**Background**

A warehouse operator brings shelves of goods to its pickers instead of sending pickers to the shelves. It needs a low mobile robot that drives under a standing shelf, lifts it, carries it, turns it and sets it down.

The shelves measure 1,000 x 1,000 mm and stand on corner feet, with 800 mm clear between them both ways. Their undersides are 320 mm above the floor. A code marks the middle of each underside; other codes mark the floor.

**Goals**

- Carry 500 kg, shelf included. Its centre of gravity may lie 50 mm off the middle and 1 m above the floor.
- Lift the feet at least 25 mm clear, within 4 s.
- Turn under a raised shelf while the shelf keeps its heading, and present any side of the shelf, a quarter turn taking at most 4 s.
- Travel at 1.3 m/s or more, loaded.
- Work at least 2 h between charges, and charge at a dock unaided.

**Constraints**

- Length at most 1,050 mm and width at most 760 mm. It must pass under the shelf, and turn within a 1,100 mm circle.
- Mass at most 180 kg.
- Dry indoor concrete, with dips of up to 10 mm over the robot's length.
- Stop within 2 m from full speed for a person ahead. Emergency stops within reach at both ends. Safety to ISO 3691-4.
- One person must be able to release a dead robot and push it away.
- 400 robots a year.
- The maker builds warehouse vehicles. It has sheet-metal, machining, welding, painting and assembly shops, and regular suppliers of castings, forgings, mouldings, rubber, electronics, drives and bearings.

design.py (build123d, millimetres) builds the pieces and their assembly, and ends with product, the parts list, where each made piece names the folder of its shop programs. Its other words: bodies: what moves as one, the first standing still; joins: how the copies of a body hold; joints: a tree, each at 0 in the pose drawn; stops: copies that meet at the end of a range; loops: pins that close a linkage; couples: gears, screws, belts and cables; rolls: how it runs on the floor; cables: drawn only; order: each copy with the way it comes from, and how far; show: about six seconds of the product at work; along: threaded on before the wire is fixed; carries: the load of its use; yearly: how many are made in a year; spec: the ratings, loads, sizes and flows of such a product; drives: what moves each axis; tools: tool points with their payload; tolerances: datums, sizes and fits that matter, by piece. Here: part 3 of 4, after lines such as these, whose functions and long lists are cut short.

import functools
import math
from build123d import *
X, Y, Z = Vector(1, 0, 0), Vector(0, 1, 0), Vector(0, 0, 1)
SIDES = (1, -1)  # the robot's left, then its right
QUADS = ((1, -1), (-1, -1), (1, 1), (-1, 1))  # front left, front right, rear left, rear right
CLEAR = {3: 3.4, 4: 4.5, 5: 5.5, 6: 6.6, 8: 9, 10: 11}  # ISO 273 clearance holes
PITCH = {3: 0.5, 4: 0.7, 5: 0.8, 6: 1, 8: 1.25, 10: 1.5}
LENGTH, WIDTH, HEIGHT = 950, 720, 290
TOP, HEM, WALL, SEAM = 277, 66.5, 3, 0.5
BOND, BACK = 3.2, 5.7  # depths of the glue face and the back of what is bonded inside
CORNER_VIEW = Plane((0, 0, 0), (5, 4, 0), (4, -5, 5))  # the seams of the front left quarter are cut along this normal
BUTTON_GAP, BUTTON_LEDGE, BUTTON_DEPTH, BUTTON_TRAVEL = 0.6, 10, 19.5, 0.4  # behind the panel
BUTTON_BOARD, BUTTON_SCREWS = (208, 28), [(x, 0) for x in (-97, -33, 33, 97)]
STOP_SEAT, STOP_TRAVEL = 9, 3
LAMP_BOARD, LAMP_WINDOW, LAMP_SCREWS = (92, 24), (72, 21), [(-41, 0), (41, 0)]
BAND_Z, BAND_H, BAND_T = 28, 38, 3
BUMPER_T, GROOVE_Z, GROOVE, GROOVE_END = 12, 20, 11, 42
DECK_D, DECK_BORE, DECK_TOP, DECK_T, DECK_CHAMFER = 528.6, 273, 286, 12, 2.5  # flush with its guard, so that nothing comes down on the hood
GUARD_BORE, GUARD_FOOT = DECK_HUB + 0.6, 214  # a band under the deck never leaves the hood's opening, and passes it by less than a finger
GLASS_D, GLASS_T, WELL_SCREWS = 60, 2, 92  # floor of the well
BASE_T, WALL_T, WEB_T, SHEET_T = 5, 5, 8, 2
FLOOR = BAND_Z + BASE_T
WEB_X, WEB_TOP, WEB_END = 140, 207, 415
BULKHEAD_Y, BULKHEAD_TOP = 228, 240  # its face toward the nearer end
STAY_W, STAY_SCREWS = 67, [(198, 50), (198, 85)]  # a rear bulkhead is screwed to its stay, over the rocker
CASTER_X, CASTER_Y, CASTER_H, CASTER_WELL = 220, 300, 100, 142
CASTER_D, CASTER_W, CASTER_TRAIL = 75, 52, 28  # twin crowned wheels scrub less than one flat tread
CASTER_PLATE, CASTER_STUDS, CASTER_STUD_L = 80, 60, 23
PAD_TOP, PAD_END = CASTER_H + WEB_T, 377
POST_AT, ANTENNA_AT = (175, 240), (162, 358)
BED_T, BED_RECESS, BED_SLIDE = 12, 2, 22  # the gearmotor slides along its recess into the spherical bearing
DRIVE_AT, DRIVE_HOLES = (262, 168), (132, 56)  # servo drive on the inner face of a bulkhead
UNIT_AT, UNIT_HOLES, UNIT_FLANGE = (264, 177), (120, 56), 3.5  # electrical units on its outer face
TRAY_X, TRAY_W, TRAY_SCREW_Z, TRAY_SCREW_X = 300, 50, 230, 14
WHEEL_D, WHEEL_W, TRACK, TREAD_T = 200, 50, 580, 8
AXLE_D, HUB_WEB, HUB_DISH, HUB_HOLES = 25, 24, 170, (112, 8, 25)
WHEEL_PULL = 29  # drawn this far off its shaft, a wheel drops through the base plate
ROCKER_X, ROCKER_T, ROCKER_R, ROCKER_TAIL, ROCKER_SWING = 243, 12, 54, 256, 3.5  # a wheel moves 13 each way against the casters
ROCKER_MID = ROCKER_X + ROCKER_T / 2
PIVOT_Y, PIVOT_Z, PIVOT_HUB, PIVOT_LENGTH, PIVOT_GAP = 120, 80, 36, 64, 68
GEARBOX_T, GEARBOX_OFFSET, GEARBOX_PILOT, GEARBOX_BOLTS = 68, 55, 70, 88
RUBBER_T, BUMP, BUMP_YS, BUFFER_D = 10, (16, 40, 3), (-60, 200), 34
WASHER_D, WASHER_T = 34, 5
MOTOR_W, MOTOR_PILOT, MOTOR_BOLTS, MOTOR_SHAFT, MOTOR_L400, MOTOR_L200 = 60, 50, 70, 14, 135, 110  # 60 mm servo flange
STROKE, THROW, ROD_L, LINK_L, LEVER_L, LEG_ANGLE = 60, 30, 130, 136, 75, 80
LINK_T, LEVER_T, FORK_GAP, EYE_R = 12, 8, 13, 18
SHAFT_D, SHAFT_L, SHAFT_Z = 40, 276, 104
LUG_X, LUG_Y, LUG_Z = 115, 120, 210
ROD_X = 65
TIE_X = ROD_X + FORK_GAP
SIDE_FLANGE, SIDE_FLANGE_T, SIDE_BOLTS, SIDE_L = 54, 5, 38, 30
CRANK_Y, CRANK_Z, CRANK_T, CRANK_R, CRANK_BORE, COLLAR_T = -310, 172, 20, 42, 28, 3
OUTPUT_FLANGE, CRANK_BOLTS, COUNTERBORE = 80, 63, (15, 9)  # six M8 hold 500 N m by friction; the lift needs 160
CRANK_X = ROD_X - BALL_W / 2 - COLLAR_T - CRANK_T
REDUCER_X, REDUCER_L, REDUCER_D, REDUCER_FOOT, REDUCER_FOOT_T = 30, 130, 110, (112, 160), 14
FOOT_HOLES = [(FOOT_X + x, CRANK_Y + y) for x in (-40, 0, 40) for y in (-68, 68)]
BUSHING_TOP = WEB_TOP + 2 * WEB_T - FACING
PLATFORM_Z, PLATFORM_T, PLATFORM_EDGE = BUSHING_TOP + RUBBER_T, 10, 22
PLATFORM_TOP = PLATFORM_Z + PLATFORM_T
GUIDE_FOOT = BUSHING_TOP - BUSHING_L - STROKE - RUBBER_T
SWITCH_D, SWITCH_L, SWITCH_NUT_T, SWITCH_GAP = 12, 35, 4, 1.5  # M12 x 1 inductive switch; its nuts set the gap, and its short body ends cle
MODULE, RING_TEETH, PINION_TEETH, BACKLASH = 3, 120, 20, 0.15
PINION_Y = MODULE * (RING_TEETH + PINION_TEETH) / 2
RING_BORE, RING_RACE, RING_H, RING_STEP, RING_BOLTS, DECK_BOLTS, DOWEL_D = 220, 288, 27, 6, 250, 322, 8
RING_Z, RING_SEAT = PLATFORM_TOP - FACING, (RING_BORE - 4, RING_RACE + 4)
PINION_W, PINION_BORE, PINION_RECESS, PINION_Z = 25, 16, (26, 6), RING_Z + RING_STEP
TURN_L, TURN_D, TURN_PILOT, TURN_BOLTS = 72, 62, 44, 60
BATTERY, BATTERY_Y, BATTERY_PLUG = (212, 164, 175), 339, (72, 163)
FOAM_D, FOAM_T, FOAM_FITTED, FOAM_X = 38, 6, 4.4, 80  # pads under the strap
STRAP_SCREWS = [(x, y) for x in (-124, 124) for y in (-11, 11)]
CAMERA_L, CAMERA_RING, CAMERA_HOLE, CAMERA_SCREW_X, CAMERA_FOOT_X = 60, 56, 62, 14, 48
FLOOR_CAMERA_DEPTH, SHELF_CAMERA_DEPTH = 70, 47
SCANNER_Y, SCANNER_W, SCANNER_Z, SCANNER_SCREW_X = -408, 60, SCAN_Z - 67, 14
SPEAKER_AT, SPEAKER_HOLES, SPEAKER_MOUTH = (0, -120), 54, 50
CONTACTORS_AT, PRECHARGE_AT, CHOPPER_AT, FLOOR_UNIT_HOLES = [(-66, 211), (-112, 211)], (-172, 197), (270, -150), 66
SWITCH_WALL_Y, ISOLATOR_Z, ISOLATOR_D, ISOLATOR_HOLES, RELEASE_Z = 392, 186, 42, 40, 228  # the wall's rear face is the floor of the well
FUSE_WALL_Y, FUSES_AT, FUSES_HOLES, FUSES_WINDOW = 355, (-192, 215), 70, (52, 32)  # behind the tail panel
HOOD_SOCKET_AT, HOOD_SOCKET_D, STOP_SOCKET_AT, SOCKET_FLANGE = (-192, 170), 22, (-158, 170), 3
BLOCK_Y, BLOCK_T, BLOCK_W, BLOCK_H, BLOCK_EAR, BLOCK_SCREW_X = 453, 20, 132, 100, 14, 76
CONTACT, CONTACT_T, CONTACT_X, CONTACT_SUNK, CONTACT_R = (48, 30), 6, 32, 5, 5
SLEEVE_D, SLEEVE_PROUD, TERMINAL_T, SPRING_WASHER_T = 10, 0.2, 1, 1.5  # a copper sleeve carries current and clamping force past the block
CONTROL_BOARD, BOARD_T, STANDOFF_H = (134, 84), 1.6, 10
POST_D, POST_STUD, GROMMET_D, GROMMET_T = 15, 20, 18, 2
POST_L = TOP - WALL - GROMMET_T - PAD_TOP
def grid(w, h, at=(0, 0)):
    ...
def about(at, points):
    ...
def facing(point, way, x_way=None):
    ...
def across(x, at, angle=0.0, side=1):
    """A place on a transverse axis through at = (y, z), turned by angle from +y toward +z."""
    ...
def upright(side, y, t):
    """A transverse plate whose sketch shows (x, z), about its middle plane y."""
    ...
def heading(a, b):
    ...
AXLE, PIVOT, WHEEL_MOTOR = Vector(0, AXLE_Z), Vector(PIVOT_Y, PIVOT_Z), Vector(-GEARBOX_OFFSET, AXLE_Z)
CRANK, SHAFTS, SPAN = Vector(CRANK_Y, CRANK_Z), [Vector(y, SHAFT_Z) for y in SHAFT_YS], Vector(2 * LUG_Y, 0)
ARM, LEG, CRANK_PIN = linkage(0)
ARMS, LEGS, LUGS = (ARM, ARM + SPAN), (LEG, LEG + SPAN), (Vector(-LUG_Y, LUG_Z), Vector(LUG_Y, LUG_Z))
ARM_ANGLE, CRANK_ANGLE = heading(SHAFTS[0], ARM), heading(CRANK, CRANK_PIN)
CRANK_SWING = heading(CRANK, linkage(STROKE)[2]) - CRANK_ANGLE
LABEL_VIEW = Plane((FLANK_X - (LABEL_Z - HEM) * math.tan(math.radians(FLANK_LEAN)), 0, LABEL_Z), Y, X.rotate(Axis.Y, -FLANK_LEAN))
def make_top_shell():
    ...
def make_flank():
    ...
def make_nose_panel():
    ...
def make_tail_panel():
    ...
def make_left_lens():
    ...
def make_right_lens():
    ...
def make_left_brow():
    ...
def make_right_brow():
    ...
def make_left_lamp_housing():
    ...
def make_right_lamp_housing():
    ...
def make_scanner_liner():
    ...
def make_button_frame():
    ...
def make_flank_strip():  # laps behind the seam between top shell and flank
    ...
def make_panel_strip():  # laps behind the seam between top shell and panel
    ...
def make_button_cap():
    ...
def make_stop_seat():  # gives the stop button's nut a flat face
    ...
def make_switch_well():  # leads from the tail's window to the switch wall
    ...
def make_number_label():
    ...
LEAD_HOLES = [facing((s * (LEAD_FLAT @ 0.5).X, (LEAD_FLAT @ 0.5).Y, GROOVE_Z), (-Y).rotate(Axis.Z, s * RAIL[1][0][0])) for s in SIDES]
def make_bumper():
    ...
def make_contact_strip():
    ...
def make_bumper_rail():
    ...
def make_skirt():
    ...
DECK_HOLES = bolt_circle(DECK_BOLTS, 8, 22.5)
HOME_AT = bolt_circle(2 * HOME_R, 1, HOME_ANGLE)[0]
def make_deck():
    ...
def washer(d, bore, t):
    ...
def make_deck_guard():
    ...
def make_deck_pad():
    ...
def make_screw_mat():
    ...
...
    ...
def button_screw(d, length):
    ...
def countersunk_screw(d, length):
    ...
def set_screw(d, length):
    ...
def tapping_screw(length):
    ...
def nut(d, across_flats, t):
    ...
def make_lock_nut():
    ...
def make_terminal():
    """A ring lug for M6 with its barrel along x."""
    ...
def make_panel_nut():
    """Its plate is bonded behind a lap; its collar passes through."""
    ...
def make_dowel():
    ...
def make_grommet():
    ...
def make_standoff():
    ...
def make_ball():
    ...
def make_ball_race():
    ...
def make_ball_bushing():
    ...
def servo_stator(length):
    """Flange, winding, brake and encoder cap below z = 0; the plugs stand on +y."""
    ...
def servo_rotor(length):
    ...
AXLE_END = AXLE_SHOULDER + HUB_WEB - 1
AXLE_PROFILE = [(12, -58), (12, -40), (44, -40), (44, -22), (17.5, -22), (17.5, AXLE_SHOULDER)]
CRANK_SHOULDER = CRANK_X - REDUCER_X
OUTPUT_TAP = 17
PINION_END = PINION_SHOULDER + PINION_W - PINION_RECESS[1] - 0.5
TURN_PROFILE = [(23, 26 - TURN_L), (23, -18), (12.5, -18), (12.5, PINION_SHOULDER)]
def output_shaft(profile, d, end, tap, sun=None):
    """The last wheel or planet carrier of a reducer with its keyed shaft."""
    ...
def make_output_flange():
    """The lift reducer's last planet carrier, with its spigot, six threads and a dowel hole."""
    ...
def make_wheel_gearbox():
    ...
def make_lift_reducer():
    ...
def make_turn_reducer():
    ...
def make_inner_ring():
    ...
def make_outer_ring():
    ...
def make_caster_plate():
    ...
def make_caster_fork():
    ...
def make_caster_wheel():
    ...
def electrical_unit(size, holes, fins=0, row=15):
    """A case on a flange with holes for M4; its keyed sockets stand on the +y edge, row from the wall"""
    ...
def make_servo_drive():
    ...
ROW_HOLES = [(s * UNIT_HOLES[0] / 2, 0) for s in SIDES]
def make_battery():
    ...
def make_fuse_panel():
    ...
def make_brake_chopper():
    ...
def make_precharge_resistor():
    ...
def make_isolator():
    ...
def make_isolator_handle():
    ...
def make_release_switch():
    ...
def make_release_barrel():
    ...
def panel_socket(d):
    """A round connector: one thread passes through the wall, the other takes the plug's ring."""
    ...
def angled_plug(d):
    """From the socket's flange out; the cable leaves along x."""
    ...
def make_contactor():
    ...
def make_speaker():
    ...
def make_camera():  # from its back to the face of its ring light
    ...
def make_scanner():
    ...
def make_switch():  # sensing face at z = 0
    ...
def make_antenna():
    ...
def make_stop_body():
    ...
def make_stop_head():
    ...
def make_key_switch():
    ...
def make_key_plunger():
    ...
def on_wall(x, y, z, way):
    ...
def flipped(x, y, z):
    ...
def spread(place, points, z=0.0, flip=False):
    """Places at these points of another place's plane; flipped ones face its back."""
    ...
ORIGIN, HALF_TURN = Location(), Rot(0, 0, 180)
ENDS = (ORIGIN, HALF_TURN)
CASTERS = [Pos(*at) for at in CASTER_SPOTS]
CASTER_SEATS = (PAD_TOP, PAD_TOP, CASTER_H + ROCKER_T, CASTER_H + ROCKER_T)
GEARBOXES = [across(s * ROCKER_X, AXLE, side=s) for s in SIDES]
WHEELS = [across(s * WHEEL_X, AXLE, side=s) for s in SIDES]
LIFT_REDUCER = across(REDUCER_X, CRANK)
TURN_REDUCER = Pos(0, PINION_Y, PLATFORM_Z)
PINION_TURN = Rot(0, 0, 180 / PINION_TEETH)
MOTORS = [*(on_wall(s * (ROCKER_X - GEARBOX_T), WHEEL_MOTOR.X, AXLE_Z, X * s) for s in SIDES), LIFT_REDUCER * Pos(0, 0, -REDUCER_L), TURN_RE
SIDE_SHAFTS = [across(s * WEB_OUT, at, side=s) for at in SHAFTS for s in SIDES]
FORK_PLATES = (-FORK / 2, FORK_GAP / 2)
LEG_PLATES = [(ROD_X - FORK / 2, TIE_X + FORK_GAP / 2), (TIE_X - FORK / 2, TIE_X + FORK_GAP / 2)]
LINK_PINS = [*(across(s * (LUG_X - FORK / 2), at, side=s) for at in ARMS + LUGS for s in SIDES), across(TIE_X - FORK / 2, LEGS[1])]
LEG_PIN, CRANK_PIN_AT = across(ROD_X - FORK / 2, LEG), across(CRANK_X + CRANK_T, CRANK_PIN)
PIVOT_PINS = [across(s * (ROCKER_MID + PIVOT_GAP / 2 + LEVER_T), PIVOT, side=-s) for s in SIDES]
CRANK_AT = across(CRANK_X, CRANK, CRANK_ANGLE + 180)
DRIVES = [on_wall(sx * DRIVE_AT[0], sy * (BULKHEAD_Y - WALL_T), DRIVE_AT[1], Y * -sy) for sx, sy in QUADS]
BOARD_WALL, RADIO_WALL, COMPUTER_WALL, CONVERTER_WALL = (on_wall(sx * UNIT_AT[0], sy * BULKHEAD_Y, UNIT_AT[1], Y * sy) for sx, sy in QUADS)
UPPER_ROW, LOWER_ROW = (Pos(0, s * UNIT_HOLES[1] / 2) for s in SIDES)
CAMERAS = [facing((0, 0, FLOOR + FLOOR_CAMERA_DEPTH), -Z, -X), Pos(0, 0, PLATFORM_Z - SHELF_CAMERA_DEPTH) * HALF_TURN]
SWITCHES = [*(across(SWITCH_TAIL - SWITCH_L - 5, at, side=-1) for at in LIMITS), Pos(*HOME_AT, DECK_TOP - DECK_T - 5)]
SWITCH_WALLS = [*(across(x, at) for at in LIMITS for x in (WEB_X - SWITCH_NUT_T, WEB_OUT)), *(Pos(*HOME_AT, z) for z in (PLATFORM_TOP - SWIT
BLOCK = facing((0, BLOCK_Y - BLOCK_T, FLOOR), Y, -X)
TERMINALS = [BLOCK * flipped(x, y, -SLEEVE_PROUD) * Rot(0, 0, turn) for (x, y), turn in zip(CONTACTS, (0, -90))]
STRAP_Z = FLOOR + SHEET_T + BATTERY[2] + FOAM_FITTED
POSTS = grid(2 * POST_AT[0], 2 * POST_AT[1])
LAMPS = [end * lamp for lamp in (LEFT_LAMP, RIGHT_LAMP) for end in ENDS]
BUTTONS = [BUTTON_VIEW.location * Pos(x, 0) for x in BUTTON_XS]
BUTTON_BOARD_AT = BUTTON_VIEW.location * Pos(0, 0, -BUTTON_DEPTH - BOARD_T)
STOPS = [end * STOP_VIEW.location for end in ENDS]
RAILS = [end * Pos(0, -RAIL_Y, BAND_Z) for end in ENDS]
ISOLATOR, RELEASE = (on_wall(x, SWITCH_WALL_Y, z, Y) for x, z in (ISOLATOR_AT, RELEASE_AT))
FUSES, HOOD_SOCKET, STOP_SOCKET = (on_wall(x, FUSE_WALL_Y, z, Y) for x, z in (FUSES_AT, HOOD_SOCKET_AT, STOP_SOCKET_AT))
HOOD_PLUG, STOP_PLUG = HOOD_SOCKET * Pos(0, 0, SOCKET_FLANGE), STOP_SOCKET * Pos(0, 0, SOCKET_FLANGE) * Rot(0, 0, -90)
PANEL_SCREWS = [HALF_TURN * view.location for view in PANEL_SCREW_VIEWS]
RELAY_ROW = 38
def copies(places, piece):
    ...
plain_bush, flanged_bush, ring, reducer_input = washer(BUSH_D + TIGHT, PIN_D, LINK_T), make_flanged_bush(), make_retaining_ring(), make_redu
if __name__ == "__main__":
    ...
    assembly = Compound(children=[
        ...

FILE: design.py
        *copies([upright(s, y, WALL_T) for y in (PIVOT_Y - EYE_R - WALL_T / 2, BULKHEAD_Y + WALL_T / 2) for s in SIDES], make_stay()),  # Stay
        *copies([facing((0, 0, z), Z * s, X * s) for s, z in zip(SIDES, (CASTER_H, PAD_TOP))], make_post_pad()),  # Post pad
        upright(1, SWITCH_WALL_Y - WALL_T / 2, WALL_T) * make_switch_wall(),  # Switch wall-1
        upright(1, FUSE_WALL_Y - WALL_T / 2, WALL_T) * make_fuse_wall(),  # Fuse wall-1
        *copies([end * Pos(0, 0, WEB_TOP) for end in ENDS], make_guide_shelf()),  # Guide shelf
        *copies([across(s * ROCKER_MID + x, PIVOT) for s in SIDES for x in (-PIVOT_GAP / 2 - LEVER_T, PIVOT_GAP / 2)], make_rocker_lug()),  # Rocker lug
        *copies([end * Pos(WIDTH / 2, 0, BAND_Z) * Rot(0, 0, 90) for end in ENDS], make_skirt()),  # Skirt
        *copies(RAILS, make_bumper_rail()),  # Bumper rail
        *copies(RAILS, make_bumper()),  # Bumper
        *copies([rail * Pos(0, 0, GROOVE_Z) for rail in RAILS], make_contact_strip()),  # Contact strip
        *copies([rail * hole * flipped(0, 0, -BAND_T) for rail in RAILS for hole in LEAD_HOLES], make_grommet()),  # Grommet
        *copies(CASTERS, make_caster_plate()),  # Caster plate
        *copies(CASTERS, make_caster_fork()),  # Caster fork
        *copies([c * across(0, Vector(CASTER_TRAIL, CASTER_D / 2)) for c in CASTERS], make_caster_wheel()),  # Caster wheel
        *copies([p for c, z in zip(CASTERS, CASTER_SEATS) for p in spread(c, grid(CASTER_STUDS, CASTER_STUDS), z)], make_lock_nut()),  # Caster nut
        *copies([upright(s, BULKHEAD_Y - WALL_T / 2, WALL_T) for s in SIDES], make_rear_bulkhead()),  # Rear bulkhead
        *copies([on_wall(s * x, BULKHEAD_Y + WALL_T, z, Y) for s in SIDES for x, z in STAY_SCREWS], cap_screw(6, 12)),  # Stay screw

        *copies([across(s * ROCKER_MID - ROCKER_T / 2, AXLE) for s in SIDES], make_rocker()),  # Rocker
        *copies([across(s * ROCKER_MID, PIVOT) for s in SIDES], make_rocker_hub()),  # Rocker hub
        *copies(spread(ORIGIN, CASTER_SPOTS[2:], CASTER_H), make_rocker_pad()),  # Rocker pad
        *copies([across(s * ROCKER_MID + end * PIVOT_LENGTH / 2, PIVOT, side=end) for s in SIDES for end in SIDES], flanged_bush),  # Rocker bush
        *copies(PIVOT_PINS, make_pivot_pin()),  # Pivot pin
        *copies([p * Pos(0, 0, PIVOT_GRIP) for p in PIVOT_PINS], ring),  # Pivot ring
        *copies(GEARBOXES, make_wheel_gearbox()),  # Wheel gearbox
        *copies(GEARBOXES, output_shaft(AXLE_PROFILE, AXLE_D, AXLE_END, tap=10)),  # Wheel gearbox output
        *copies(MOTORS[:2], reducer_input),  # Wheel gearbox input
        *copies([p for g in GEARBOXES for p in spread(g, GEARBOX_HOLES, ROCKER_T)], cap_screw(8, 25)),  # Gearbox screw
        *copies(MOTORS[:3], servo_stator(MOTOR_L400)),  # Servo motor
        *copies(MOTORS[:3], servo_rotor(MOTOR_L400)),  # Servo rotor
        *copies([p for m in MOTORS for p in spread(m, MOTOR_HOLES, -8, True)], cap_screw(5, 16)),  # Motor screw
        *copies(WHEELS, make_wheel_hub()),  # Wheel hub
        *copies(WHEELS, make_tread()),  # Tread
        *copies([w * Pos(0, 0, HUB_WEB) for w in WHEELS] + spread(ORIGIN, GUIDES, GUIDE_FOOT, True), make_end_washer()),  # End washer
        *copies([w * Pos(0, 0, HUB_WEB + WASHER_T) for w in WHEELS], cap_screw(10, 25)),  # Wheel screw
        *copies([Pos(s * ROCKER_MID, y, FLOOR) for y in BUMP_YS for s in SIDES], make_bump_stop()),  # Bump stop

        *copies([across(0, at) for at in SHAFTS], make_lever_shaft()),  # Lever shaft
        *copies([p for at, legs in zip(SHAFTS, LEG_PLATES) for p in (*(across(x, at, ARM_ANGLE + LEG_ANGLE) for x in legs), *(across(s * LUG_X + x, at, ARM_ANGLE) for s in SIDES for x in FORK_PLATES))], make_lever()),  # Lever
        *copies([across(s * SHAFT_L / 2, at, side=s) for at in SHAFTS for s in SIDES], flanged_bush),  # Shaft bush
        *copies(SIDE_SHAFTS, make_side_shaft()),  # Side shaft
        *copies([p for s in SIDE_SHAFTS for p in spread(s, SIDE_HOLES, SIDE_FLANGE_T)], countersunk_screw(5, 12)),  # Side shaft screw
        *copies([across(s * LUG_X - LINK_T / 2, arm, heading(arm, top)) for arm, top in zip(ARMS, LUGS) for s in SIDES], make_link()),  # Link
        *copies([across(s * LUG_X - LINK_T / 2, at) for at in ARMS + LUGS for s in SIDES], plain_bush),  # Link bush
        across(TIE_X - LINK_T / 2, LEG) * make_tie_rod(),  # Tie rod-1

        across(ROD_X - LINK_T / 2, CRANK_PIN, heading(CRANK_PIN, LEG)) * make_connecting_rod(),  # Connecting rod-1
        *copies([across(x - LINK_T / 2, at) for x, at in ((TIE_X, LEGS[0]), (TIE_X, LEGS[1]), (ROD_X, LEG))], plain_bush),  # Rod bush
        *copies(LINK_PINS, make_link_pin()),  # Link pin
        *copies([p * Pos(0, 0, LINK_GRIP) for p in LINK_PINS], ring),  # Link ring
        LEG_PIN * make_leg_pin(),  # Leg pin-1
        *copies([LEG_PIN * Pos(0, 0, LEG_GRIP), CRANK_PIN_AT * Pos(0, 0, BALL_GRIP)], ring),  # Rod ring
        LIFT_REDUCER * make_lift_reducer(),  # Lift reducer-1
        across(REDUCER_X, CRANK, CRANK_ANGLE + 180) * make_output_flange(),  # Lift reducer output-1
        MOTORS[2] * reducer_input,  # Lift reducer input-1
        *copies(spread(ORIGIN, FOOT_HOLES, PAD_TOP - BED_RECESS + REDUCER_FOOT_T), cap_screw(10, 25)),  # Foot screw
        CRANK_AT * make_crank(),  # Crank-1
        *copies(spread(CRANK_AT, CRANK_HOLES, CRANK_T - COUNTERBORE[1]), cap_screw(8, 25)),  # Crank screw
        CRANK_AT * Pos(*CRANK_DOWEL, -10) * make_dowel(),  # Crank dowel-1
        CRANK_PIN_AT * make_crank_pin(),  # Crank pin-1
        across(ROD_X, CRANK_PIN) * make_ball(),  # Crank ball-1
        across(ROD_X, CRANK_PIN) * make_ball_race(),  # Crank ball race-1
        *copies(spread(ORIGIN, GUIDES, BUSHING_TOP - WEB_T), make_ball_bushing()),  # Ball bushing
        *copies([p for at in GUIDES for p in spread(Pos(*at), BUSHING_HOLES, BUSHING_TOP)], cap_screw(5, 16)),  # Bushing screw
        *copies(SWITCHES, make_switch()),  # Proximity switch
        *copies(SWITCH_WALLS, nut(SWITCH_D, 17, SWITCH_NUT_T)),  # Switch nut

        Pos(0, 0, PLATFORM_Z) * make_platform(),  # Platform-1
        *copies([across(s * LUG_X + x, at, 90) for at in LUGS for s in SIDES for x in FORK_PLATES], make_platform_lug()),  # Platform lug
        *copies(spread(ORIGIN, GUIDES, GUIDE_FOOT + GUIDE_L / 2), make_guide_rod()),  # Guide rod
        *copies(spread(ORIGIN, GUIDES, PLATFORM_TOP) + spread(ORIGIN, GUIDES, GUIDE_FOOT - WASHER_T, True), cap_screw(10, 25)),  # Guide screw
        *copies(spread(ORIGIN, GUIDES, BUSHING_TOP) + spread(ORIGIN, GUIDES, GUIDE_FOOT), make_lift_buffer()),  # Lift buffer
        TURN_REDUCER * make_turn_reducer(),  # Turn reducer-1
        TURN_REDUCER * PINION_TURN * output_shaft(TURN_PROFILE, PINION_BORE, PINION_END, tap=6, sun=TURN_L),  # Turn reducer output-1
        MOTORS[3] * reducer_input,  # Turn reducer input-1
        *copies(spread(TURN_REDUCER, TURN_HOLES, PLATFORM_T), countersunk_screw(6, 20)),  # Turn reducer screw
        MOTORS[3] * servo_stator(MOTOR_L200),  # Turn motor-1
        MOTORS[3] * servo_rotor(MOTOR_L200),  # Turn rotor-1
        Pos(0, PINION_Y, PINION_Z) * PINION_TURN * make_pinion(),  # Pinion-1
        Pos(0, PINION_Y, PINION_Z + PINION_W - PINION_RECESS[1]) * washer(22, CLEAR[6], 2),  # Pinion washer-1
        Pos(0, PINION_Y, PINION_Z + PINION_W - PINION_RECESS[1] + 2) * button_screw(6, 12),  # Pinion screw-1
        *copies(spread(ORIGIN, DOWELS, PLATFORM_Z), make_dowel()),  # Dowel
        Pos(0, 0, RING_Z) * make_inner_ring(),  # Slewing inner ring-1
        Pos(0, 0, RING_Z) * make_outer_ring(),  # Slewing gear ring-1
        *copies(spread(ORIGIN, RING_HOLES, RING_Z + RING_H - COUNTERBORE[1]), cap_screw(8, 30)),  # Ring screw
        Pos(*HOME_AT, PLATFORM_TOP) * make_home_plate(),  # Home plate-1
        *copies(spread(ORIGIN, HOME_SCREWS, PLATFORM_TOP + HOME_PLATE_T), cap_screw(5, 14)),  # Home plate screw
        Pos(0, 0, PLATFORM_TOP) * make_camera_well(),  # Camera well-1
        Pos(0, 0, PLATFORM_TOP + WELL_FLOOR - GLASS_T) * turned([(GLASS_D / 2, 0), (GLASS_D / 2, GLASS_T)]),  # Camera glass-1
        *copies(spread(ORIGIN, WELL_HOLES, PLATFORM_TOP + WELL_FLOOR), button_screw(4, 16)),  # Well screw
        Pos(0, 0, DECK_TOP - DECK_T) * make_deck(),  # Deck-1
        Pos(0, 0, GUARD_FOOT) * make_deck_guard(),  # Deck guard-1
        *copies(spread(ORIGIN, DECK_HOLES, DECK_TOP), countersunk_screw(8, 25)),  # Deck screw
        flipped(*HOME_AT, DECK_TOP - DECK_T) * button_screw(5, 10),  # Home flag screw-1
        Pos(0, 0, DECK_TOP) * make_deck_pad(),  # Deck pad-1
        Pos(0, 0, DECK_TOP) * make_screw_mat(),  # Screw mat-1

        *copies(CAMERAS, make_camera()),  # Camera
        facing((0, 0, FLOOR + FLOOR_CAMERA_DEPTH + SHEET_T), Y, X) * make_floor_camera_bracket(),  # Floor camera bracket-1
        facing((0, 0, PLATFORM_Z - SHELF_CAMERA_DEPTH - SHEET_T), -Y, X) * make_shelf_camera_bracket(),  # Shelf camera bracket-1
        Pos(0, SCANNER_Y, SCANNER_Z) * make_scanner(),  # Scanner-1
        facing((0, SCANNER_Y, SCANNER_Z), Y, X) * make_scanner_bracket(),  # Scanner bracket-1
        *copies([p for c in (*CAMERAS, Pos(0, SCANNER_Y, SCANNER_Z)) for p in spread(c, [(s * CAMERA_SCREW_X, 0) for s in SIDES], -SHEET_T, True)], cap_screw(4, 8)),  # Sensor screw
        *copies(spread(ORIGIN, CAMERA_FEET, FLOOR + SHEET_T) + spread(ORIGIN, CAMERA_FEET, PLATFORM_Z - SHEET_T, True) + spread(ORIGIN, SCANNER_FEET, PAD_TOP + SHEET_T), cap_screw(5, 8)),  # Bracket screw
        *copies(DRIVES, make_servo_drive()),  # Servo drive
        *copies([p for d in DRIVES for p in spread(d, grid(*DRIVE_HOLES), UNIT_FLANGE)], cap_screw(4, 8)),  # Drive screw
        COMPUTER_WALL * electrical_unit((104, 84, 36), grid(*UNIT_HOLES), fins=10),  # Navigation computer-1
        CONVERTER_WALL * UPPER_ROW * electrical_unit((104, 28, 38), ROW_HOLES, fins=10),  # Converter 24 V-1
        CONVERTER_WALL * LOWER_ROW * electrical_unit((104, 28, 32), ROW_HOLES, fins=10),  # Converter 12 V-1
        RADIO_WALL * UPPER_ROW * electrical_unit((104, 28, 26), ROW_HOLES),  # Radio-1
        RADIO_WALL * LOWER_ROW * electrical_unit((104, 44, 48), ROW_HOLES, row=RELAY_ROW),  # Safety relay-1
        *copies([p for w in (COMPUTER_WALL, CONVERTER_WALL, RADIO_WALL) for p in spread(w, grid(*UNIT_HOLES), UNIT_FLANGE)], cap_screw(4, 8)),  # Unit screw
        *copies(spread(BOARD_WALL, grid(*UNIT_HOLES)), make_standoff()),  # Standoff
        BOARD_WALL * Pos(0, 0, STANDOFF_H) * make_control_board(),  # Control board-1
        *copies(spread(BOARD_WALL, grid(*UNIT_HOLES), STANDOFF_H + BOARD_T), cap_screw(4, 8)),  # Board screw
        *copies([Pos(*at, FLOOR) * Rot(0, 0, 90) for at in CONTACTORS_AT], make_contactor()),  # Contactor
        Pos(*CHOPPER_AT, FLOOR) * Rot(0, 0, 90) * make_brake_chopper(),  # Brake chopper-1
        *copies(spread(ORIGIN, FLOOR_UNIT_SCREWS, FLOOR + 3), cap_screw(5, 8)),  # Floor screw
        Pos(*PRECHARGE_AT, FLOOR) * make_precharge_resistor(),  # Precharge resistor-1
        *copies(spread(ORIGIN, PRECHARGE_SCREWS, FLOOR + UNIT_FLANGE), cap_screw(4, 8)),  # Resistor screw
        FUSES * make_fuse_panel(),  # Fuse panel-1
        ISOLATOR * make_isolator(),  # Isolator-1
        ISOLATOR * make_isolator_handle(),  # Isolator handle-1
        *copies(spread(FUSES, FUSES_SCREWS, UNIT_FLANGE) + spread(ISOLATOR, ISOLATOR_SCREWS, UNIT_FLANGE), cap_screw(4, 8)),  # Wall screw
        RELEASE * make_release_switch(),  # Release switch-1
        RELEASE * make_release_barrel(),  # Release barrel-1
        HOOD_SOCKET * panel_socket(HOOD_SOCKET_D),  # Hood socket-1
        HOOD_PLUG * angled_plug(HOOD_SOCKET_D),  # Hood plug-1
        *copies([at * flipped(0, 0, -WALL_T) for at in (RELEASE, HOOD_SOCKET)], nut(22, 27, 5)),  # Wall nut
        STOP_SOCKET * panel_socket(SWITCH_D),  # Stop socket-1
        STOP_PLUG * angled_plug(SWITCH_D),  # Stop plug-1
        STOP_SOCKET * flipped(0, 0, -WALL_T) * nut(SWITCH_D, 17, SWITCH_NUT_T),  # Socket nut-1
        Pos(*SPEAKER_AT, FLOOR) * make_speaker(),  # Speaker-1
        *copies(spread(ORIGIN, SPEAKER_SCREWS, FLOOR + 5), cap_screw(4, 10)),  # Speaker screw
        *copies([Pos(s * ANTENNA_AT[0], -ANTENNA_AT[1], PAD_TOP) for s in SIDES], make_antenna()),  # Antenna
        facing((0, BATTERY_Y, FLOOR), X, Y) * make_battery_tray(),  # Battery tray-1
        Pos(0, BATTERY_Y, FLOOR + SHEET_T) * make_battery(),  # Battery-1
        facing((0, BATTERY_Y, STRAP_Z + SHEET_T), Y, X) * make_battery_strap(),  # Battery strap-1
        *copies([Pos(s * FOAM_X, BATTERY_Y, STRAP_Z - FOAM_FITTED) for s in SIDES], make_battery_pad()),  # Battery pad
        *copies(spread(Pos(0, BATTERY_Y), STRAP_SCREWS, FLOOR + 2 * SHEET_T), cap_screw(5, 10)),  # Strap screw
        BLOCK * make_charge_block(),  # Charge block-1
        *copies(spread(BLOCK, CONTACTS, BLOCK_T - CONTACT_SUNK), make_charge_contact()),  # Charge contact
        *copies(spread(BLOCK, CONTACTS, BLOCK_T - CONTACT_SUNK + CONTACT_T), countersunk_screw(6, 30)),  # Contact screw
        *copies(spread(BLOCK, CONTACTS, -SLEEVE_PROUD), make_contact_sleeve()),  # Contact sleeve
        *copies([t * Pos(0, 0, TERMINAL_T) for t in TERMINALS], washer(14, 6.4, SPRING_WASHER_T)),  # Contact washer
        *copies([t * Pos(0, 0, TERMINAL_T + SPRING_WASHER_T) for t in TERMINALS], nut(6, 10, 5.2)),  # Contact nut
        *copies(TERMINALS, make_terminal()),  # Terminal
        *copies(spread(ORIGIN, BLOCK_SCREWS, FLOOR + BLOCK_EAR), cap_screw(5, 20)),  # Block screw
        *copies([facing((s * TRAY_X, 0, BULKHEAD_TOP + 2 * SHEET_T), -X, Y) for s in SIDES], make_cable_tray()),  # Cable tray
        *copies([on_wall(sx * x, sy * (BULKHEAD_Y + SHEET_T), z, Y * sy) for sx, sy in QUADS for x, z in BULKHEAD_TAPS[5]], cap_screw(5, 8)),  # Tray screw

        *copies(spread(ORIGIN, POSTS, CASTER_H, True), set_screw(8, POST_STUD)),  # Post stud
        *copies(spread(ORIGIN, POSTS, PAD_TOP), make_hood_post()),  # Hood post
        *copies(spread(ORIGIN, POSTS, PAD_TOP + POST_L), make_hood_washer()),  # Hood washer
        *copies(spread(ORIGIN, POSTS, TOP), button_screw(5, 16)),  # Hood screw
        ORIGIN * make_top_shell(),  # Top shell-1
        *copies(ENDS, make_flank()),  # Flank
        ORIGIN * make_nose_panel(),  # Nose panel-1
        HALF_TURN * make_tail_panel(),  # Tail panel-1
        HALF_TURN * make_switch_well(),  # Switch well-1
        *copies([s * Pos(0, 0, -BOND) for s in PANEL_SCREWS], make_panel_nut()),  # Panel nut
        *copies(PANEL_SCREWS, button_screw(4, 10)),  # Panel screw
        *copies(ENDS, make_flank_strip()),  # Flank strip
        *copies(ENDS, make_panel_strip()),  # Panel strip
        *copies([end * LABEL_VIEW.location for end in ENDS], make_number_label()),  # Number label
        *copies(ENDS, make_left_lamp_housing()),  # Left lamp housing
        *copies(ENDS, make_right_lamp_housing()),  # Right lamp housing
        *copies(ENDS, make_left_lens()),  # Left lens
        *copies(ENDS, make_right_lens()),  # Right lens
        *copies(ENDS, make_left_brow()),  # Left brow
        *copies(ENDS, make_right_brow()),  # Right brow
        *copies([lamp * Pos(0, 0, -BOARD_T) for lamp in LAMPS], make_lamp_board()),  # Lamp board
        *copies([p for lamp in LAMPS for p in spread(lamp, LAMP_SCREWS, -BOARD_T, True)], tapping_screw(9.5)),  # Lamp screw
        ORIGIN * make_scanner_liner(),  # Scanner liner-1
        ORIGIN * make_button_frame(),  # Button frame-1
        *copies(BUTTONS, make_button_cap()),  # Button cap
        BUTTON_BOARD_AT * make_button_board(),  # Button board-1
        *copies([b * Pos(0, 0, -BUTTON_DEPTH) for b in BUTTONS], make_key_switch()),  # Key switch
        *copies([b * Pos(0, 0, -BUTTON_DEPTH) for b in BUTTONS], make_key_plunger()),  # Key plunger
        *copies(spread(BUTTON_BOARD_AT, BUTTON_SCREWS, 0, True), tapping_screw(9.5)),  # Button board screw
        *copies(ENDS, make_stop_seat()),  # Stop seat
        *copies(STOPS, make_stop_body()),  # Stop button
        *copies(STOPS, make_stop_head()),  # Stop head
        *copies([s * Pos(0, 0, -STOP_SEAT - 5) for s in STOPS], nut(22, 27, 5)),  # Stop nut
    ])


# ---- The product
def each(name, *numbers):
    """Copies of a piece: one number counts them from the first, two give the first and the last."""
    first, last = (1, *numbers)[-2:]
    return [f"{name}-{k}" for k in range(first, last + 1)]


def nth(name, k, count):
    """The k-th set of count copies."""
    return each(name, count * (k - 1) + 1, count * k)


def made(material, finish, *names, **more):
    return {n: {"folder": n.lower().replace(" ", "_"), "material": material, "finish": finish, **more} for n in names}


def unit(sold_as, finish, grams, *threads, **more):
    return {"bought": sold_as, "finish": finish, "grams": grams, **({"threads": list(threads)} if threads else {}), **more}


def thread(d, at, z0, z1, male=False, pitch=None):
    return {"male": male, "d": d, "pitch": pitch or PITCH[d], "from": [*at, z0], "to": [*at, z1]}


def motor_taps(at, z):
    return [thread(5, p, z, z + 11) for p in about(at, MOTOR_HOLES)]


def put(names, way=Z, travel=60):
    return {"put": [names] if isinstance(names, str) else names, "from": way, "travel": travel}


def led(names, *path):
    """Pieces that are led in along several moves, given from their place outward."""
    return {"put": names, "path": list(path)}


def group(name, *steps):
    return {"group": name, "steps": [{"put": [steps[0]] if isinstance(steps[0], str) else steps[0]}, *steps[1:]]}


def hinge(name, on, moves, at, axis=X, **more):
    return {"name": name, "type": "hinge", "on": on, "moves": moves, "at": at, "axis": axis, **more}


def side_on(x, at):
    return [x, at.X, at.Y]


def way_of(place):
    return Plane(place).z_dir


STEEL, FRAME_PAINT, WHITE, BLACK = "mild steel S235", "#232427 paint", "#e9e9ee paint", "#18181b paint"
WHEEL_GEARBOX = "two-stage helical gearbox 20:1, 60 N m, two ball bearings and an oil seal"
LIFT_GEARBOX = "foot-mounted three-stage planetary reducer 300:1, 260 N m, sealed, with an 80 output flange for 7 kN across and 400 N m of tilt"
TURN_GEARBOX = "two-stage planetary reducer 50:1, 40 N m, sealed"
MOTOR_400 = "servo motor 48 V 400 W, 1.27 N m, 3000 rpm, with encoder and spring-applied brake of 1.5 N m"
MOTOR_200 = "servo motor 48 V 200 W, 0.64 N m, 3000 rpm, with encoder and spring-applied brake"
SLEWING_RING = "sealed four-point slewing ring bearing, bore 220, outer gear module 3 x 120, hardened"
CASTER = "twin-wheel swivel caster 75 x 25, 100 high, crowned polyurethane, 450 kg"
STOP_BUTTON = "emergency stop button 22 mm, twist release, two NC contacts 24 V 2 A"
KEY_SWITCH = "tactile switch 12 x 12, operating force 5 N, 24 V 50 mA"
MAIN_SWITCH = "two-pole rotary DC isolator switch 60 V 63 A, padlockable"
RELEASE_SWITCH = "key switch 22 mm, two NO and two NC contacts 24 V 2 A"
FASTENERS = {  # screws and studs from M5 up carry a dry locking patch
    "ISO4762 M4x8": ["Sensor screw", "Drive screw", "Unit screw", "Board screw", "Wall screw", "Resistor screw"], "ISO4762 M4x10": ["Speaker screw"],
    "ISO4762 M5x8": ["Bracket screw", "Floor screw", "Tray screw"], "ISO4762 M5x10": ["Strap screw"], "ISO4762 M5x14": ["Home plate screw"],
    "ISO4762 M5x16": ["Motor screw", "Bushing screw"], "ISO4762 M5x20": ["Block screw"], "ISO4762 M6x12": ["Stay screw"], "ISO4762 M8x25": ["Gearbox screw", "Crank screw"],
    "ISO4762 M8x30": ["Ring screw"], "ISO4762 M10x25": ["Wheel screw", "Foot screw", "Guide screw"], "ISO10642 M5x12": ["Side shaft screw"], "ISO10642 M6x20": ["Turn reducer screw"],
    "ISO10642 M6x30": ["Contact screw"], "ISO10642 M8x25": ["Deck screw"], "ISO7380 M4x10": ["Panel screw"], "ISO7380 M4x16": ["Well screw"], "ISO7380 M5x10": ["Home flag screw"],
    "ISO7380 M5x16": ["Hood screw"], "ISO7380 M6x12": ["Pinion screw"], "ISO4026 M8x20": ["Post stud"],
    "TAPPING 2.9x9.5": ["Button board screw", "Lamp screw"], "ISO4032 M6": ["Contact nut"], "ISO7040 M8": ["Caster nut"], "ISO2338 8x20": ["Dowel", "Crank dowel"],
}
PIECES = {
    # One side of the frame may have to carry a whole off-centre load
    **made("structural steel S355", FRAME_PAINT, "Base plate", "Web", "Cross rib", "Motor bed", "Bulkhead", "Gusset", "Caster pad", "Guide shelf", "Rocker lug",
           "Outrigger", "Stay", "Post pad", "Switch wall", "Fuse wall", "Rear bulkhead"),
    **made(STEEL, FRAME_PAINT, "Skirt", "Bumper rail"),
    **made(STEEL, "zinc steel", "Rocker", "Rocker hub", "Rocker pad", "Platform", "Platform lug", "Home plate"),
    **made("structural steel S355", "zinc steel", "Lever shaft", "Lever", "Link", "Tie rod", "Connecting rod"),
    **made("steel C45", "zinc steel", "Wheel hub", "Crank", "End washer"),
    **made("alloy steel 42CrMo4", "blackened steel", "Pivot pin", "Link pin", "Leg pin", "Crank pin", "Side shaft", "Pinion"),
    **made("hardened shaft steel", "chrome", "Guide rod"),
    **made("steel DC01", "zinc steel", "Floor camera bracket", "Shelf camera bracket", "Scanner bracket", "Battery tray", "Battery strap", "Cable tray"),
    **made("aluminium 6061-T6", "#1c1c1e anodised aluminium", "Deck"),
    **made("aluminium 5052-H32", "#1c1c1e anodised aluminium", "Deck guard"),
    **made("aluminium 6061-T6", "aluminium", "Hood post"),
    **made("TPU", "#b4541e plastic", "Tread"),
    **made("foam", "#161617 rubber", "Bumper"),  # polyurethane with an integral skin
    **made("foam", "black rubber", "Battery pad"),
    **made("rubber NBR", "black rubber", "Bump stop", "Lift buffer", "Hood washer"),
    **made("rubber NBR", "#3a3a3b rubber", "Deck pad", "Screw mat"),
    **made("ABS", WHITE, "Top shell", "Nose panel", "Tail panel"),
    **made("ABS", BLACK, "Flank", "Left brow", "Right brow"),
    **made("ABS", "#2b2b2d plastic", "Camera well"),
    **made("PC", "#0877b0 plastic", "Left lens", "Right lens"),
    **made("ABS", "#101012 plastic", "Left lamp housing", "Right lamp housing", "Scanner liner", "Button frame", "Button cap"),
    **made("ABS", "grey plastic", "Flank strip", "Panel strip"),
    **made("PA12", "grey plastic", "Stop seat", "Switch well"),
    **made("PET", "white plastic", "Number label"),
    **made("acetal (POM)", "black plastic", "Charge block"),
    **made("copper", "nickel", "Charge contact", "Contact sleeve"),
    **made("FR4", "green plastic", "Control board", "Button board", "Lamp board"),
    **{name: {"bought": size} for size, names in FASTENERS.items() for name in names},
    **{name: unit("retaining ring DIN 471 20 x 1.2", "blackened steel", 1.3, material="spring steel", flexible=True) for name in ("Pivot ring", "Link ring", "Rod ring")},
    **{name: unit("steel-backed flanged plain bush 20 x 23 x 21.5", "bronze", 19, material="phosphor bronze") for name in ("Rocker bush", "Shaft bush")},
    **{name: unit("steel-backed plain bush 20 x 23 x 12", "bronze", 9, material="phosphor bronze") for name in ("Link bush", "Rod bush")},
    "Grommet": unit("push-in cable grommet for an 8 hole", "black rubber", 0.3, material="rubber EPDM"),
    "Terminal": unit("ring cable lug M6 for 4 mm2", "tin", 3, material="copper"),
    "Pinion washer": unit("washer DIN 440 6.6 x 22 x 2", "zinc steel", 5),
    "Contact washer": unit("conical spring washer DIN 6796 6.4 x 14 x 1.5, drawn flat", "zinc steel", 1.4),
    "Panel nut": unit("bonding nut M4 on a 20 x 9 plate", "stainless steel", 2.5, thread(4, (0, 0), 0, -6)),
    "Crank ball": unit("spherical plain bearing GE20", "steel", 35),
    "Crank ball race": unit("spherical plain bearing GE20", "steel", 31),
    "Ball bushing": unit("flanged linear ball bushing LMF20L", "steel", 260),
    "Caster plate": unit(CASTER, "zinc steel", 440, *(thread(8, p, CASTER_H, CASTER_H + CASTER_STUD_L, True) for p in grid(CASTER_STUDS, CASTER_STUDS))),
    "Caster fork": unit(CASTER, "zinc steel", 420),
    "Caster wheel": unit(CASTER, "#b4541e plastic", 480),
    "Wheel gearbox": unit(WHEEL_GEARBOX, "aluminium", 1900, *(thread(8, p, 0, -17) for p in GEARBOX_HOLES), *motor_taps((-GEARBOX_OFFSET, 0), -GEARBOX_T)),
    "Wheel gearbox output": unit(WHEEL_GEARBOX, "steel", 1350, thread(10, (0, 0), AXLE_END, AXLE_END - 24)),
    "Wheel gearbox input": unit(WHEEL_GEARBOX, "steel", 100),
    "Lift reducer": unit(LIFT_GEARBOX, "#2a2b2e paint", 4600, *motor_taps((0, 0), -REDUCER_L)),
    "Lift reducer output": unit(LIFT_GEARBOX, "steel", 3300, *(thread(8, p, CRANK_SHOULDER, CRANK_SHOULDER - OUTPUT_TAP) for p in CRANK_HOLES)),
    "Lift reducer input": unit(LIFT_GEARBOX, "steel", 100),
    "Turn reducer": unit(TURN_GEARBOX, "aluminium", 750, *(thread(6, p, 0, -12) for p in TURN_HOLES), *motor_taps((0, 0), -TURN_L)),
    "Turn reducer output": unit(TURN_GEARBOX, "steel", 450, thread(6, (0, 0), PINION_END, PINION_END - 14)),
    "Turn reducer input": unit(TURN_GEARBOX, "steel", 100),
    "Servo motor": unit(MOTOR_400, "black paint", 1250),
    "Servo rotor": unit(MOTOR_400, "steel", 500),
    "Turn motor": unit(MOTOR_200, "black paint", 1000),
    "Turn rotor": unit(MOTOR_200, "steel", 350),
    "Slewing inner ring": unit(SLEWING_RING, "steel", 5500),
    "Slewing gear ring": unit(SLEWING_RING, "steel", 7400, *(thread(8, p, RING_STEP + RING_H, RING_STEP) for p in DECK_HOLES)),
    "Proximity switch": unit("inductive proximity switch M12, 4 mm, PNP, 24 V", "nickel", 25, thread(SWITCH_D, (0, 0), 0, -SWITCH_L, True, 1)),
    **{name: unit("switch nut M12 x 1", "nickel", 4, thread(SWITCH_D, (0, 0), 0, SWITCH_NUT_T, pitch=1)) for name in ("Switch nut", "Socket nut")},
    "Camera": unit("code-reading camera with lens and ring light, 12 V 4 W", "black paint", 160, *(thread(4, (s * CAMERA_SCREW_X, 0), 0, 8) for s in SIDES)),
    "Camera glass": unit("glass window 60 x 2", "clear", 14, material="glass"),
    "Scanner": unit("safety laser scanner, type 3, PL d, protective field to 3 m, two OSSD outputs and a warning output, 24 V 4 W", "black plastic", 450, *(thread(4, (s * SCANNER_SCREW_X, 0), 0, 8) for s in SIDES)),
    "Servo drive": unit("servo drive 48 V, 15 A, 45 A peak, CAN, with two STO inputs, quick-stop input, 24 V logic supply and brake output", "aluminium", 420),
    "Navigation computer": unit("fanless navigation computer 12 V 15 W", "dark grey paint", 550),
    "Converter 24 V": unit("DC converter 48 V to 24 V 100 W", "aluminium", 220),
    "Converter 12 V": unit("DC converter 48 V to 12 V 60 W", "aluminium", 170),
    "Radio": unit("roaming wireless client 12 V 4 W", "blue paint", 130),
    "Safety relay": unit("configurable safety relay 24 V 4 W, PL e, for stop buttons, contact strips and OSSD, with delayed outputs, contactor monitoring and manual reset", "yellow plastic", 260),
    "Contactor": unit("single-pole DC contactor 48 V 100 A with mirror contact, coil 24 V 2 W", "black plastic", 330),
    "Precharge resistor": unit("aluminium-clad resistor 22 ohm 25 W", "brass", 25),
    "Brake chopper": unit("brake chopper 57 V with resistor 2.2 ohm, 1.5 kW for 2 s", "aluminium", 320),
    "Fuse panel": unit("fuse panel 58 V with shunt: main fuse 35 A, control fuse 5 A, charge fuse 25 A with blocking diode", "black plastic", 220),
    "Isolator": unit(MAIN_SWITCH, "#d8b400 plastic", 130),
    "Isolator handle": unit(MAIN_SWITCH, "#d01c22 plastic", 20),
    "Release switch": unit(RELEASE_SWITCH, "chrome", 40, thread(22, (0, 0), 0, -24, True, 1)),
    "Release barrel": unit(RELEASE_SWITCH, "nickel", 10),
    **{f"{name} socket": unit(f"keyed round connector M{d}, {poles} poles, panel socket", "nickel", grams, thread(d, (0, 0), 0, -WALL_T - 10, True, 1), thread(d, (0, 0), SOCKET_FLANGE, SOCKET_FLANGE + 10, True, 1))
       for name, d, poles, grams in (("Hood", HOOD_SOCKET_D, 16, 40), ("Stop", SWITCH_D, 4, 12))},
    **{f"{name} plug": unit(f"keyed round connector M{d}, {poles} poles, angled plug", "black plastic", grams, thread(d, (0, 0), 0, 12, pitch=1))
       for name, d, poles, grams in (("Hood", HOOD_SOCKET_D, 16, 50), ("Stop", SWITCH_D, 4, 15))},
    "Speaker": unit("loudspeaker 8 ohm 2 W", "black plastic", 90),
    "Antenna": unit("stud antenna 2.4 and 5 GHz", "black plastic", 25, thread(8, (0, 0), 0, -WEB_T, True)),
    "Standoff": unit("hexagon standoff M4 x 10", "brass", 3, thread(4, (0, 0), 0, -WALL_T, True), thread(4, (0, 0), STANDOFF_H, 2)),
    "Battery": unit("LiFePO4 battery pack 48 V 18 Ah with protection board, thermistor, CAN and a push-button input that switches it on and off", "#2a4d7a plastic", 7000),
    "Contact strip": unit("safety edge contact strip 24 V, switching at 1.5 mm and 50 N", "#0c0c0d rubber", 80, material="rubber EPDM"),
    "Stop button": unit(STOP_BUTTON, "chrome", 35, thread(22, (0, 0), 0, -30, True, 1)),
    "Stop head": unit(STOP_BUTTON, "#d01c22 plastic", 15),
    **{name: unit("panel nut M22 x 1", "nickel", 8, thread(22, (0, 0), 0, 5, pitch=1)) for name in ("Stop nut", "Wall nut")},
    "Key switch": unit(KEY_SWITCH, "black plastic", 1),
    "Key plunger": unit(KEY_SWITCH, "black plastic", 0.2),
}
HANDS, END_NAMES = ("left", "right"), ("front", "rear")

BODIES = {
    "frame": ["Base plate-1"],
    **{f"{hand} rocker": [*(f"{n}-{k}" for n in ("Rocker", "Rocker hub", "Rocker pad", "Wheel gearbox", "Servo motor")), *nth("Rocker bush", k, 2), *nth("Gearbox screw", k, 4),
                          *nth("Motor screw", k, 4), f"Caster plate-{k + 2}", *nth("Caster nut", k + 2, 4)] for k, hand in enumerate(HANDS, 1)},
    **{f"{hand} wheel": [f"{n}-{k}" for n in ("Wheel gearbox output", "Wheel hub", "Tread", "End washer", "Wheel screw")] for k, hand in enumerate(HANDS, 1)},
    **{f"{hand} rotor": [f"Servo rotor-{k}", f"Wheel gearbox input-{k}"] for k, hand in enumerate(HANDS, 1)},
    **{f"caster fork {k}": [f"Caster fork-{k}"] for k in range(1, 5)},
    **{f"caster wheel {k}": [f"Caster wheel-{k}"] for k in range(1, 5)},
    "lift rotor": ["Servo rotor-3", "Lift reducer input-1"],
    "crank": ["Lift reducer output-1", "Crank-1", *each("Crank screw", 6), "Crank dowel-1", "Crank pin-1", "Crank ball-1", "Rod ring-2"],
    "connecting rod": ["Connecting rod-1", "Crank ball race-1", "Rod bush-3"],
    "front levers": ["Lever shaft-1", *nth("Lever", 1, 6), *nth("Shaft bush", 1, 2), *each("Link pin", 2), *each("Link ring", 2), "Leg pin-1", "Rod ring-1"],
    "rear levers": ["Lever shaft-2", *nth("Lever", 2, 6), *nth("Shaft bush", 2, 2), *each("Link pin", 3, 4), *each("Link ring", 3, 4), "Link pin-9", "Link ring-9"],
    "tie rod": ["Tie rod-1", *each("Rod bush", 2)],
    **{f"link {k}": [f"Link-{k}", f"Link bush-{k}", f"Link bush-{k + 4}"] for k in range(1, 5)},
    "platform": ["Platform-1", *each("Platform lug", 8), *each("Link pin", 5, 8), *each("Link ring", 5, 8), *each("Guide rod", 4), *each("Guide screw", 8), *each("Lift buffer", 8),
                 *each("End washer", 3, 6), "Turn reducer-1", *each("Turn reducer screw", 4), "Turn motor-1", *nth("Motor screw", 4, 4), *each("Dowel", 2), "Slewing inner ring-1",
                 *each("Ring screw", 8), "Home plate-1", *each("Home plate screw", 2), "Proximity switch-3", *each("Switch nut", 5, 6), "Camera well-1", "Camera glass-1",
                 *each("Well screw", 4), "Camera-2", "Shelf camera bracket-1", *nth("Sensor screw", 2, 2), *nth("Bracket screw", 2, 2)],
    "deck": ["Slewing gear ring-1", "Deck-1", "Deck guard-1", *each("Deck screw", 8), "Home flag screw-1", "Deck pad-1", "Screw mat-1"],
    "pinion": ["Turn reducer output-1", "Pinion-1", "Pinion washer-1", "Pinion screw-1"],
    "turn rotor": ["Turn rotor-1", "Turn reducer input-1"],
    **{f"button {k}": [f"Button cap-{k}", f"Key plunger-{k}"] for k in range(1, 4)},
    **{f"{end} stop": [f"Stop head-{k}"] for k, end in enumerate(END_NAMES, 1)},
    "isolator handle": ["Isolator handle-1"],
    "release barrel": ["Release barrel-1"],
}
LAMP_CORNERS = [("Left", 1, 1), ("Left", 2, 2), ("Right", 1, 2), ("Right", 2, 1)]  # hand, copy, flank
JOINS = [
    # MAG fillet welds
    *([n, "Base plate-1", "weld"] for name, count in (("Web", 2), ("Cross rib", 2), ("Bulkhead", 2), ("Gusset", 2), ("Outrigger", 2), ("Stay", 4), ("Rocker lug", 4), ("Switch wall", 1),
                                                      ("Fuse wall", 1), ("Skirt", 2), ("Bumper rail", 2)) for n in each(name, count)),
    *([n, web, "weld"] for n in ("Motor bed-1", *each("Cross rib", 2)) for web in each("Web", 2)),
    *([f"{n}-{k}", f"Web-{k}", "weld"] for n in ("Bulkhead", "Gusset", "Caster pad", "Outrigger", "Stay", "Post pad", "Guide shelf") for k in (1, 2)),
    *([f"Stay-{k + 2}", f"{n}-{k}", "weld"] for n in ("Web", "Post pad") for k in (1, 2)),
    *([n, f"Outrigger-{k}", "weld"] for k in (1, 2) for n in nth("Rocker lug", k, 2)),
    ["Rocker lug-1", "Stay-1", "weld"], ["Rocker lug-4", "Stay-2", "weld"], ["Switch wall-1", "Web-1", "weld"], ["Fuse wall-1", "Web-2", "weld"],
    *([f"{a}-{k}", f"{b}-{k}", "weld"] for a, b in (("Caster pad", "Bulkhead"), ("Caster pad", "Gusset"), ("Rocker hub", "Rocker"), ("Rocker pad", "Rocker")) for k in (1, 2)),
    *([n, f"Lever shaft-{k}", "weld"] for k in (1, 2) for n in nth("Lever", k, 6)),
    *([n, "Platform-1", "weld"] for n in each("Platform lug", 8)),
    # Bushes, pins and rings
    *([n, f"{b}-{k}", "press"] for a, b in (("Rocker bush", "Rocker hub"), ("Shaft bush", "Lever shaft")) for k in (1, 2) for n in nth(a, k, 2)),
    *([f"Link bush-{k + n}", f"Link-{k}", "press"] for k in range(1, 5) for n in (0, 4)),
    *([n, "Tie rod-1", "press"] for n in each("Rod bush", 2)),
    ["Rod bush-3", "Connecting rod-1", "press"], ["Crank ball race-1", "Connecting rod-1", "press"], ["Crank pin-1", "Crank-1", "press"], ["Crank dowel-1", "Crank-1", "press"],
    *([n, "Platform-1", "press"] for n in each("Dowel", 2)),
    *([pin, eye, "press"] for pin, eye in zip(each("Link pin", 9), [*(f"Lever-{n}" for n in (3, 6, 9, 12)), *(f"Platform lug-{n}" for n in (1, 4, 5, 8)), "Lever-7"])),
    ["Leg pin-1", "Lever-1", "press"], ["Pivot pin-1", "Rocker lug-2", "press"], ["Pivot pin-2", "Rocker lug-3", "press"],
    *([f"{a} ring-{k}", f"{a} pin-{k}", "snap"] for a, count in (("Pivot", 2), ("Link", 9)) for k in range(1, count + 1)),
    ["Rod ring-1", "Leg pin-1", "snap"], ["Rod ring-2", "Crank pin-1", "snap"],
    *([f"Tread-{k}", f"Wheel hub-{k}", "overmould"] for k in (1, 2)),  # on a rim that is left bare, blasted and primed
    *([f"Button cap-{k}", f"Key plunger-{k}", "press"] for k in range(1, 4)),
    *([n, f"Bumper rail-{k}", "press"] for k in (1, 2) for n in nth("Grommet", k, 2)),
    *([n, "Button board-1", "solder"] for n in each("Key switch", 3)),
    # Rubber and foam are bonded with contact adhesive; the labels and the screw mat are self-adhesive, and the mat peels off for service
    *([f"{a}-{k}", f"{b}-{k}", "glue"] for a, b in (("Bumper", "Bumper rail"), ("Contact strip", "Bumper rail"), ("Number label", "Flank")) for k in (1, 2)),
    *([n, "Base plate-1", "glue"] for n in each("Bump stop", 4)),
    *(join for k in range(1, 5) for join in ([f"Lift buffer-{k}", "Platform-1", "glue"], [f"Lift buffer-{k + 4}", f"End washer-{k + 2}", "glue"])),
    ["Deck pad-1", "Deck-1", "glue"], ["Screw mat-1", "Deck-1", "glue"], *([n, "Battery-1", "glue"] for n in each("Battery pad", 2)),
    # The hood, the deck's guard and the camera's glass are bonded with gap-filling methacrylate. The covers lie face down in a cradle that is cast from
    # their forming tools, with shims in the seams; its plugs, which stand through the window, the button holes and the screw holes, place what is bonded behind
    ["Deck guard-1", "Deck-1", "glue"], ["Camera glass-1", "Camera well-1", "glue"],
    *(join for k, panel in enumerate(("Nose panel-1", "Tail panel-1"), 1) for join in (
        [f"Flank strip-{k}", "Top shell-1", "glue"], [f"Flank strip-{k}", f"Flank-{k}", "glue"], [f"Panel strip-{k}", "Top shell-1", "glue"], [f"Stop seat-{k}", panel, "glue"])),
    *([f"{hand} lamp housing-{k}", other, "glue"] for hand, k, flank in LAMP_CORNERS for other in (f"Flank-{flank}", f"{hand} lens-{k}", f"{hand} brow-{k}")),
    *([n, "Nose panel-1", "glue"] for n in ("Panel strip-1", "Left lamp housing-1", "Right lamp housing-1", "Scanner liner-1", "Button frame-1")),
    # The tail panel is only screwed on: fuses and plugs lie behind it
    *([n, lap, "glue"] for n, lap in zip(each("Panel nut", 4), ("Panel strip-2", "Panel strip-2", "Left lamp housing-2", "Right lamp housing-2"))),
    ["Switch well-1", "Tail panel-1", "glue"],
]
JOINTS = [
    *(joint for hand, s in zip(HANDS, SIDES) for joint in (
        hinge(f"{hand} suspension", "frame", f"{hand} rocker", side_on(s * ROCKER_MID, PIVOT), range=[-ROCKER_SWING, ROCKER_SWING]),
        hinge(f"{hand} wheel", f"{hand} rocker", f"{hand} wheel", side_on(s * TRACK / 2, AXLE)),
        hinge(f"{hand} rotor", f"{hand} rocker", f"{hand} rotor", side_on(s * (ROCKER_X - GEARBOX_T), WHEEL_MOTOR)))),
    *(joint for k, ((x, y), on) in enumerate(zip(CASTER_SPOTS, ("frame", "frame", "left rocker", "right rocker")), 1) for joint in (
        hinge(f"caster swivel {k}", on, f"caster fork {k}", [x, y, 85], Z),
        hinge(f"caster roll {k}", f"caster fork {k}", f"caster wheel {k}", [x, y + CASTER_TRAIL, CASTER_D / 2]))),
    hinge("lift crank", "frame", "crank", side_on(CRANK_X, CRANK), range=[0, round(CRANK_SWING, 1)]),
    hinge("lift rotor", "frame", "lift rotor", side_on(REDUCER_X - REDUCER_L, CRANK)),
    hinge("crank pin", "crank", "connecting rod", side_on(ROD_X, CRANK_PIN)),
    *(hinge(f"{end} levers", "frame", f"{end} levers", side_on(0, at)) for end, at in zip(END_NAMES, SHAFTS)),
    hinge("tie rod", "front levers", "tie rod", side_on(TIE_X, LEG)),
    *(hinge(f"link {k}", f"{END_NAMES[sy > 0]} levers", f"link {k}", side_on(sx * LUG_X, ARMS[sy > 0])) for k, (sx, sy) in enumerate(QUADS, 1)),
    {"name": "lift", "type": "slide", "on": "frame", "moves": "platform", "at": [0, 0, PLATFORM_Z], "axis": Z, "range": [0, STROKE]},
    hinge("deck", "platform", "deck", [0, 0, PLATFORM_TOP + RING_H / 2], Z),
    hinge("pinion", "platform", "pinion", [0, PINION_Y, PLATFORM_Z], Z),
    hinge("turn rotor", "platform", "turn rotor", [0, PINION_Y, PLATFORM_Z - TURN_L], Z),
    *({"name": f"button {k}", "type": "slide", "on": "frame", "moves": f"button {k}", "at": b.position, "axis": -way_of(b), "range": [0, BUTTON_TRAVEL],
       "holds_by": [f"Key switch-{k}", f"Key plunger-{k}"]} for k, b in enumerate(BUTTONS, 1)),
    *({"name": f"{end} stop", "type": "slide", "on": "frame", "moves": f"{end} stop", "at": s.position, "axis": -way_of(s), "range": [0, STOP_TRAVEL],
       "holds_by": [f"Stop button-{k}", f"Stop head-{k}"]} for k, (end, s) in enumerate(zip(END_NAMES, STOPS), 1)),
    hinge("isolator", "frame", "isolator handle", ISOLATOR.position, Y, range=[0, 90], holds_by=["Isolator-1", "Isolator handle-1"]),
    hinge("brake release", "frame", "release barrel", RELEASE.position, Y, range=[0, 90], holds_by=["Release switch-1", "Release barrel-1"]),
]
LOOPS = [
    {"between": ["connecting rod", "front levers"], "at": side_on(ROD_X, LEG), "axis": X},
    {"between": ["tie rod", "rear levers"], "at": side_on(TIE_X, LEGS[1]), "axis": X},
    *({"between": [f"link {k}", "platform"], "at": side_on(sx * LUG_X, LUGS[sy > 0]), "axis": X} for k, (sx, sy) in enumerate(QUADS, 1)),
]
COUPLES = [
    *({"follows": f"{hand} rotor", "drive": f"{hand} wheel", "ratio": 20, "between": [f"Wheel gearbox input-{k}", f"Wheel gearbox output-{k}"], "unit": True} for k, hand in enumerate(HANDS, 1)),
    {"follows": "lift rotor", "drive": "lift crank", "ratio": 300, "between": ["Lift reducer input-1", "Lift reducer output-1"], "unit": True},
    {"follows": "pinion", "drive": "deck", "ratio": -RING_TEETH / PINION_TEETH, "between": ["Pinion-1", "Slewing gear ring-1"]},
    {"follows": "turn rotor", "drive": "pinion", "ratio": 50, "between": ["Turn reducer input-1", "Turn reducer output-1"], "unit": True},
]


def drive_module(k, out):
    """Rocker, gearbox and motor come in from the side, tail up, and are swung down between the lugs; caster and wheel follow from below."""
    return [
        group(f"rocker {k}", f"Rocker-{k}", put(f"Rocker hub-{k}", X), put(f"Rocker pad-{k}", Z)),
        group(f"drive module {k}", f"@rocker {k}", put(f"Rocker bush-{2 * k - 1}", X, 30), put(f"Rocker bush-{2 * k}", -X, 30),
              put([f"Wheel gearbox{n}-{k}" for n in ("", " output", " input")], -out, 70), put(nth("Gearbox screw", k, 4), out, 40),
              put([f"Servo motor-{k}", f"Servo rotor-{k}"], -out, 40), put(nth("Motor screw", k, 4), -out, 150)),
        {**led([f"@drive module {k}"], out * 50, Z * 22, out * 300), "turn": {"at": side_on(0, WHEEL_MOTOR), "axis": X, "angle": 18}},
        put(f"Pivot pin-{k}", out, 160), put(f"Pivot ring-{k}", -out, 8),
        group(f"rear bulkhead {k}", f"Rear bulkhead-{k}", put(f"Servo drive-{k + 2}", -Y), put(nth("Drive screw", k + 2, 4), -Y, 40)),
        put(f"@rear bulkhead {k}", Z, 230), put(nth("Stay screw", k, 2), Y, 30),
        caster(k + 2), put(nth("Caster nut", k + 2, 4), Z, 150),
        group(f"wheel {k}", f"Wheel hub-{k}", {"put": [f"Tread-{k}"], "in_place": "poured"}),  # injected round the hub
        led([f"@wheel {k}"], out * WHEEL_PULL, Z * -200),
        put(f"End washer-{k}", out, 80), put(f"Wheel screw-{k}", out, 80),
    ]


def caster(k):
    return put([f"Caster {n}-{k}" for n in ("plate", "fork", "wheel")], -Z, 130)


def lever_shaft(k):
    """Levers are slid on and welded from the middle outward."""
    return group(f"lever shaft {k}", f"Lever shaft-{k}", *(put(f"Lever-{6 * k - 6 + n}", way, 110) for n, way in ((1, X), (2, X), (3, X), (4, X), (6, -X), (5, -X))))


def link_pins(first):
    """Four pins of the links are pressed from the inside out, and take their rings."""
    return [put([f"Link {part}-{n}" for n in (k, k + 2)], way * s, travel) for part, way, travel in (("pin", -X, 45), ("ring", X, 8)) for k, s in zip((first, first + 1), SIDES)]


def lamp(n, hand, k):
    way = way_of(LAMPS[n - 1])
    return group(f"lamp {n}", f"{hand} lamp housing-{k}", put(f"Lamp board-{n}", -way, 40), put(nth("Lamp screw", n, 2), -way, 40))


def corner_way(sx, sy):
    return Vector(sx * CORNER_VIEW.z_dir.X, -sy * CORNER_VIEW.z_dir.Y, CORNER_VIEW.z_dir.Z)
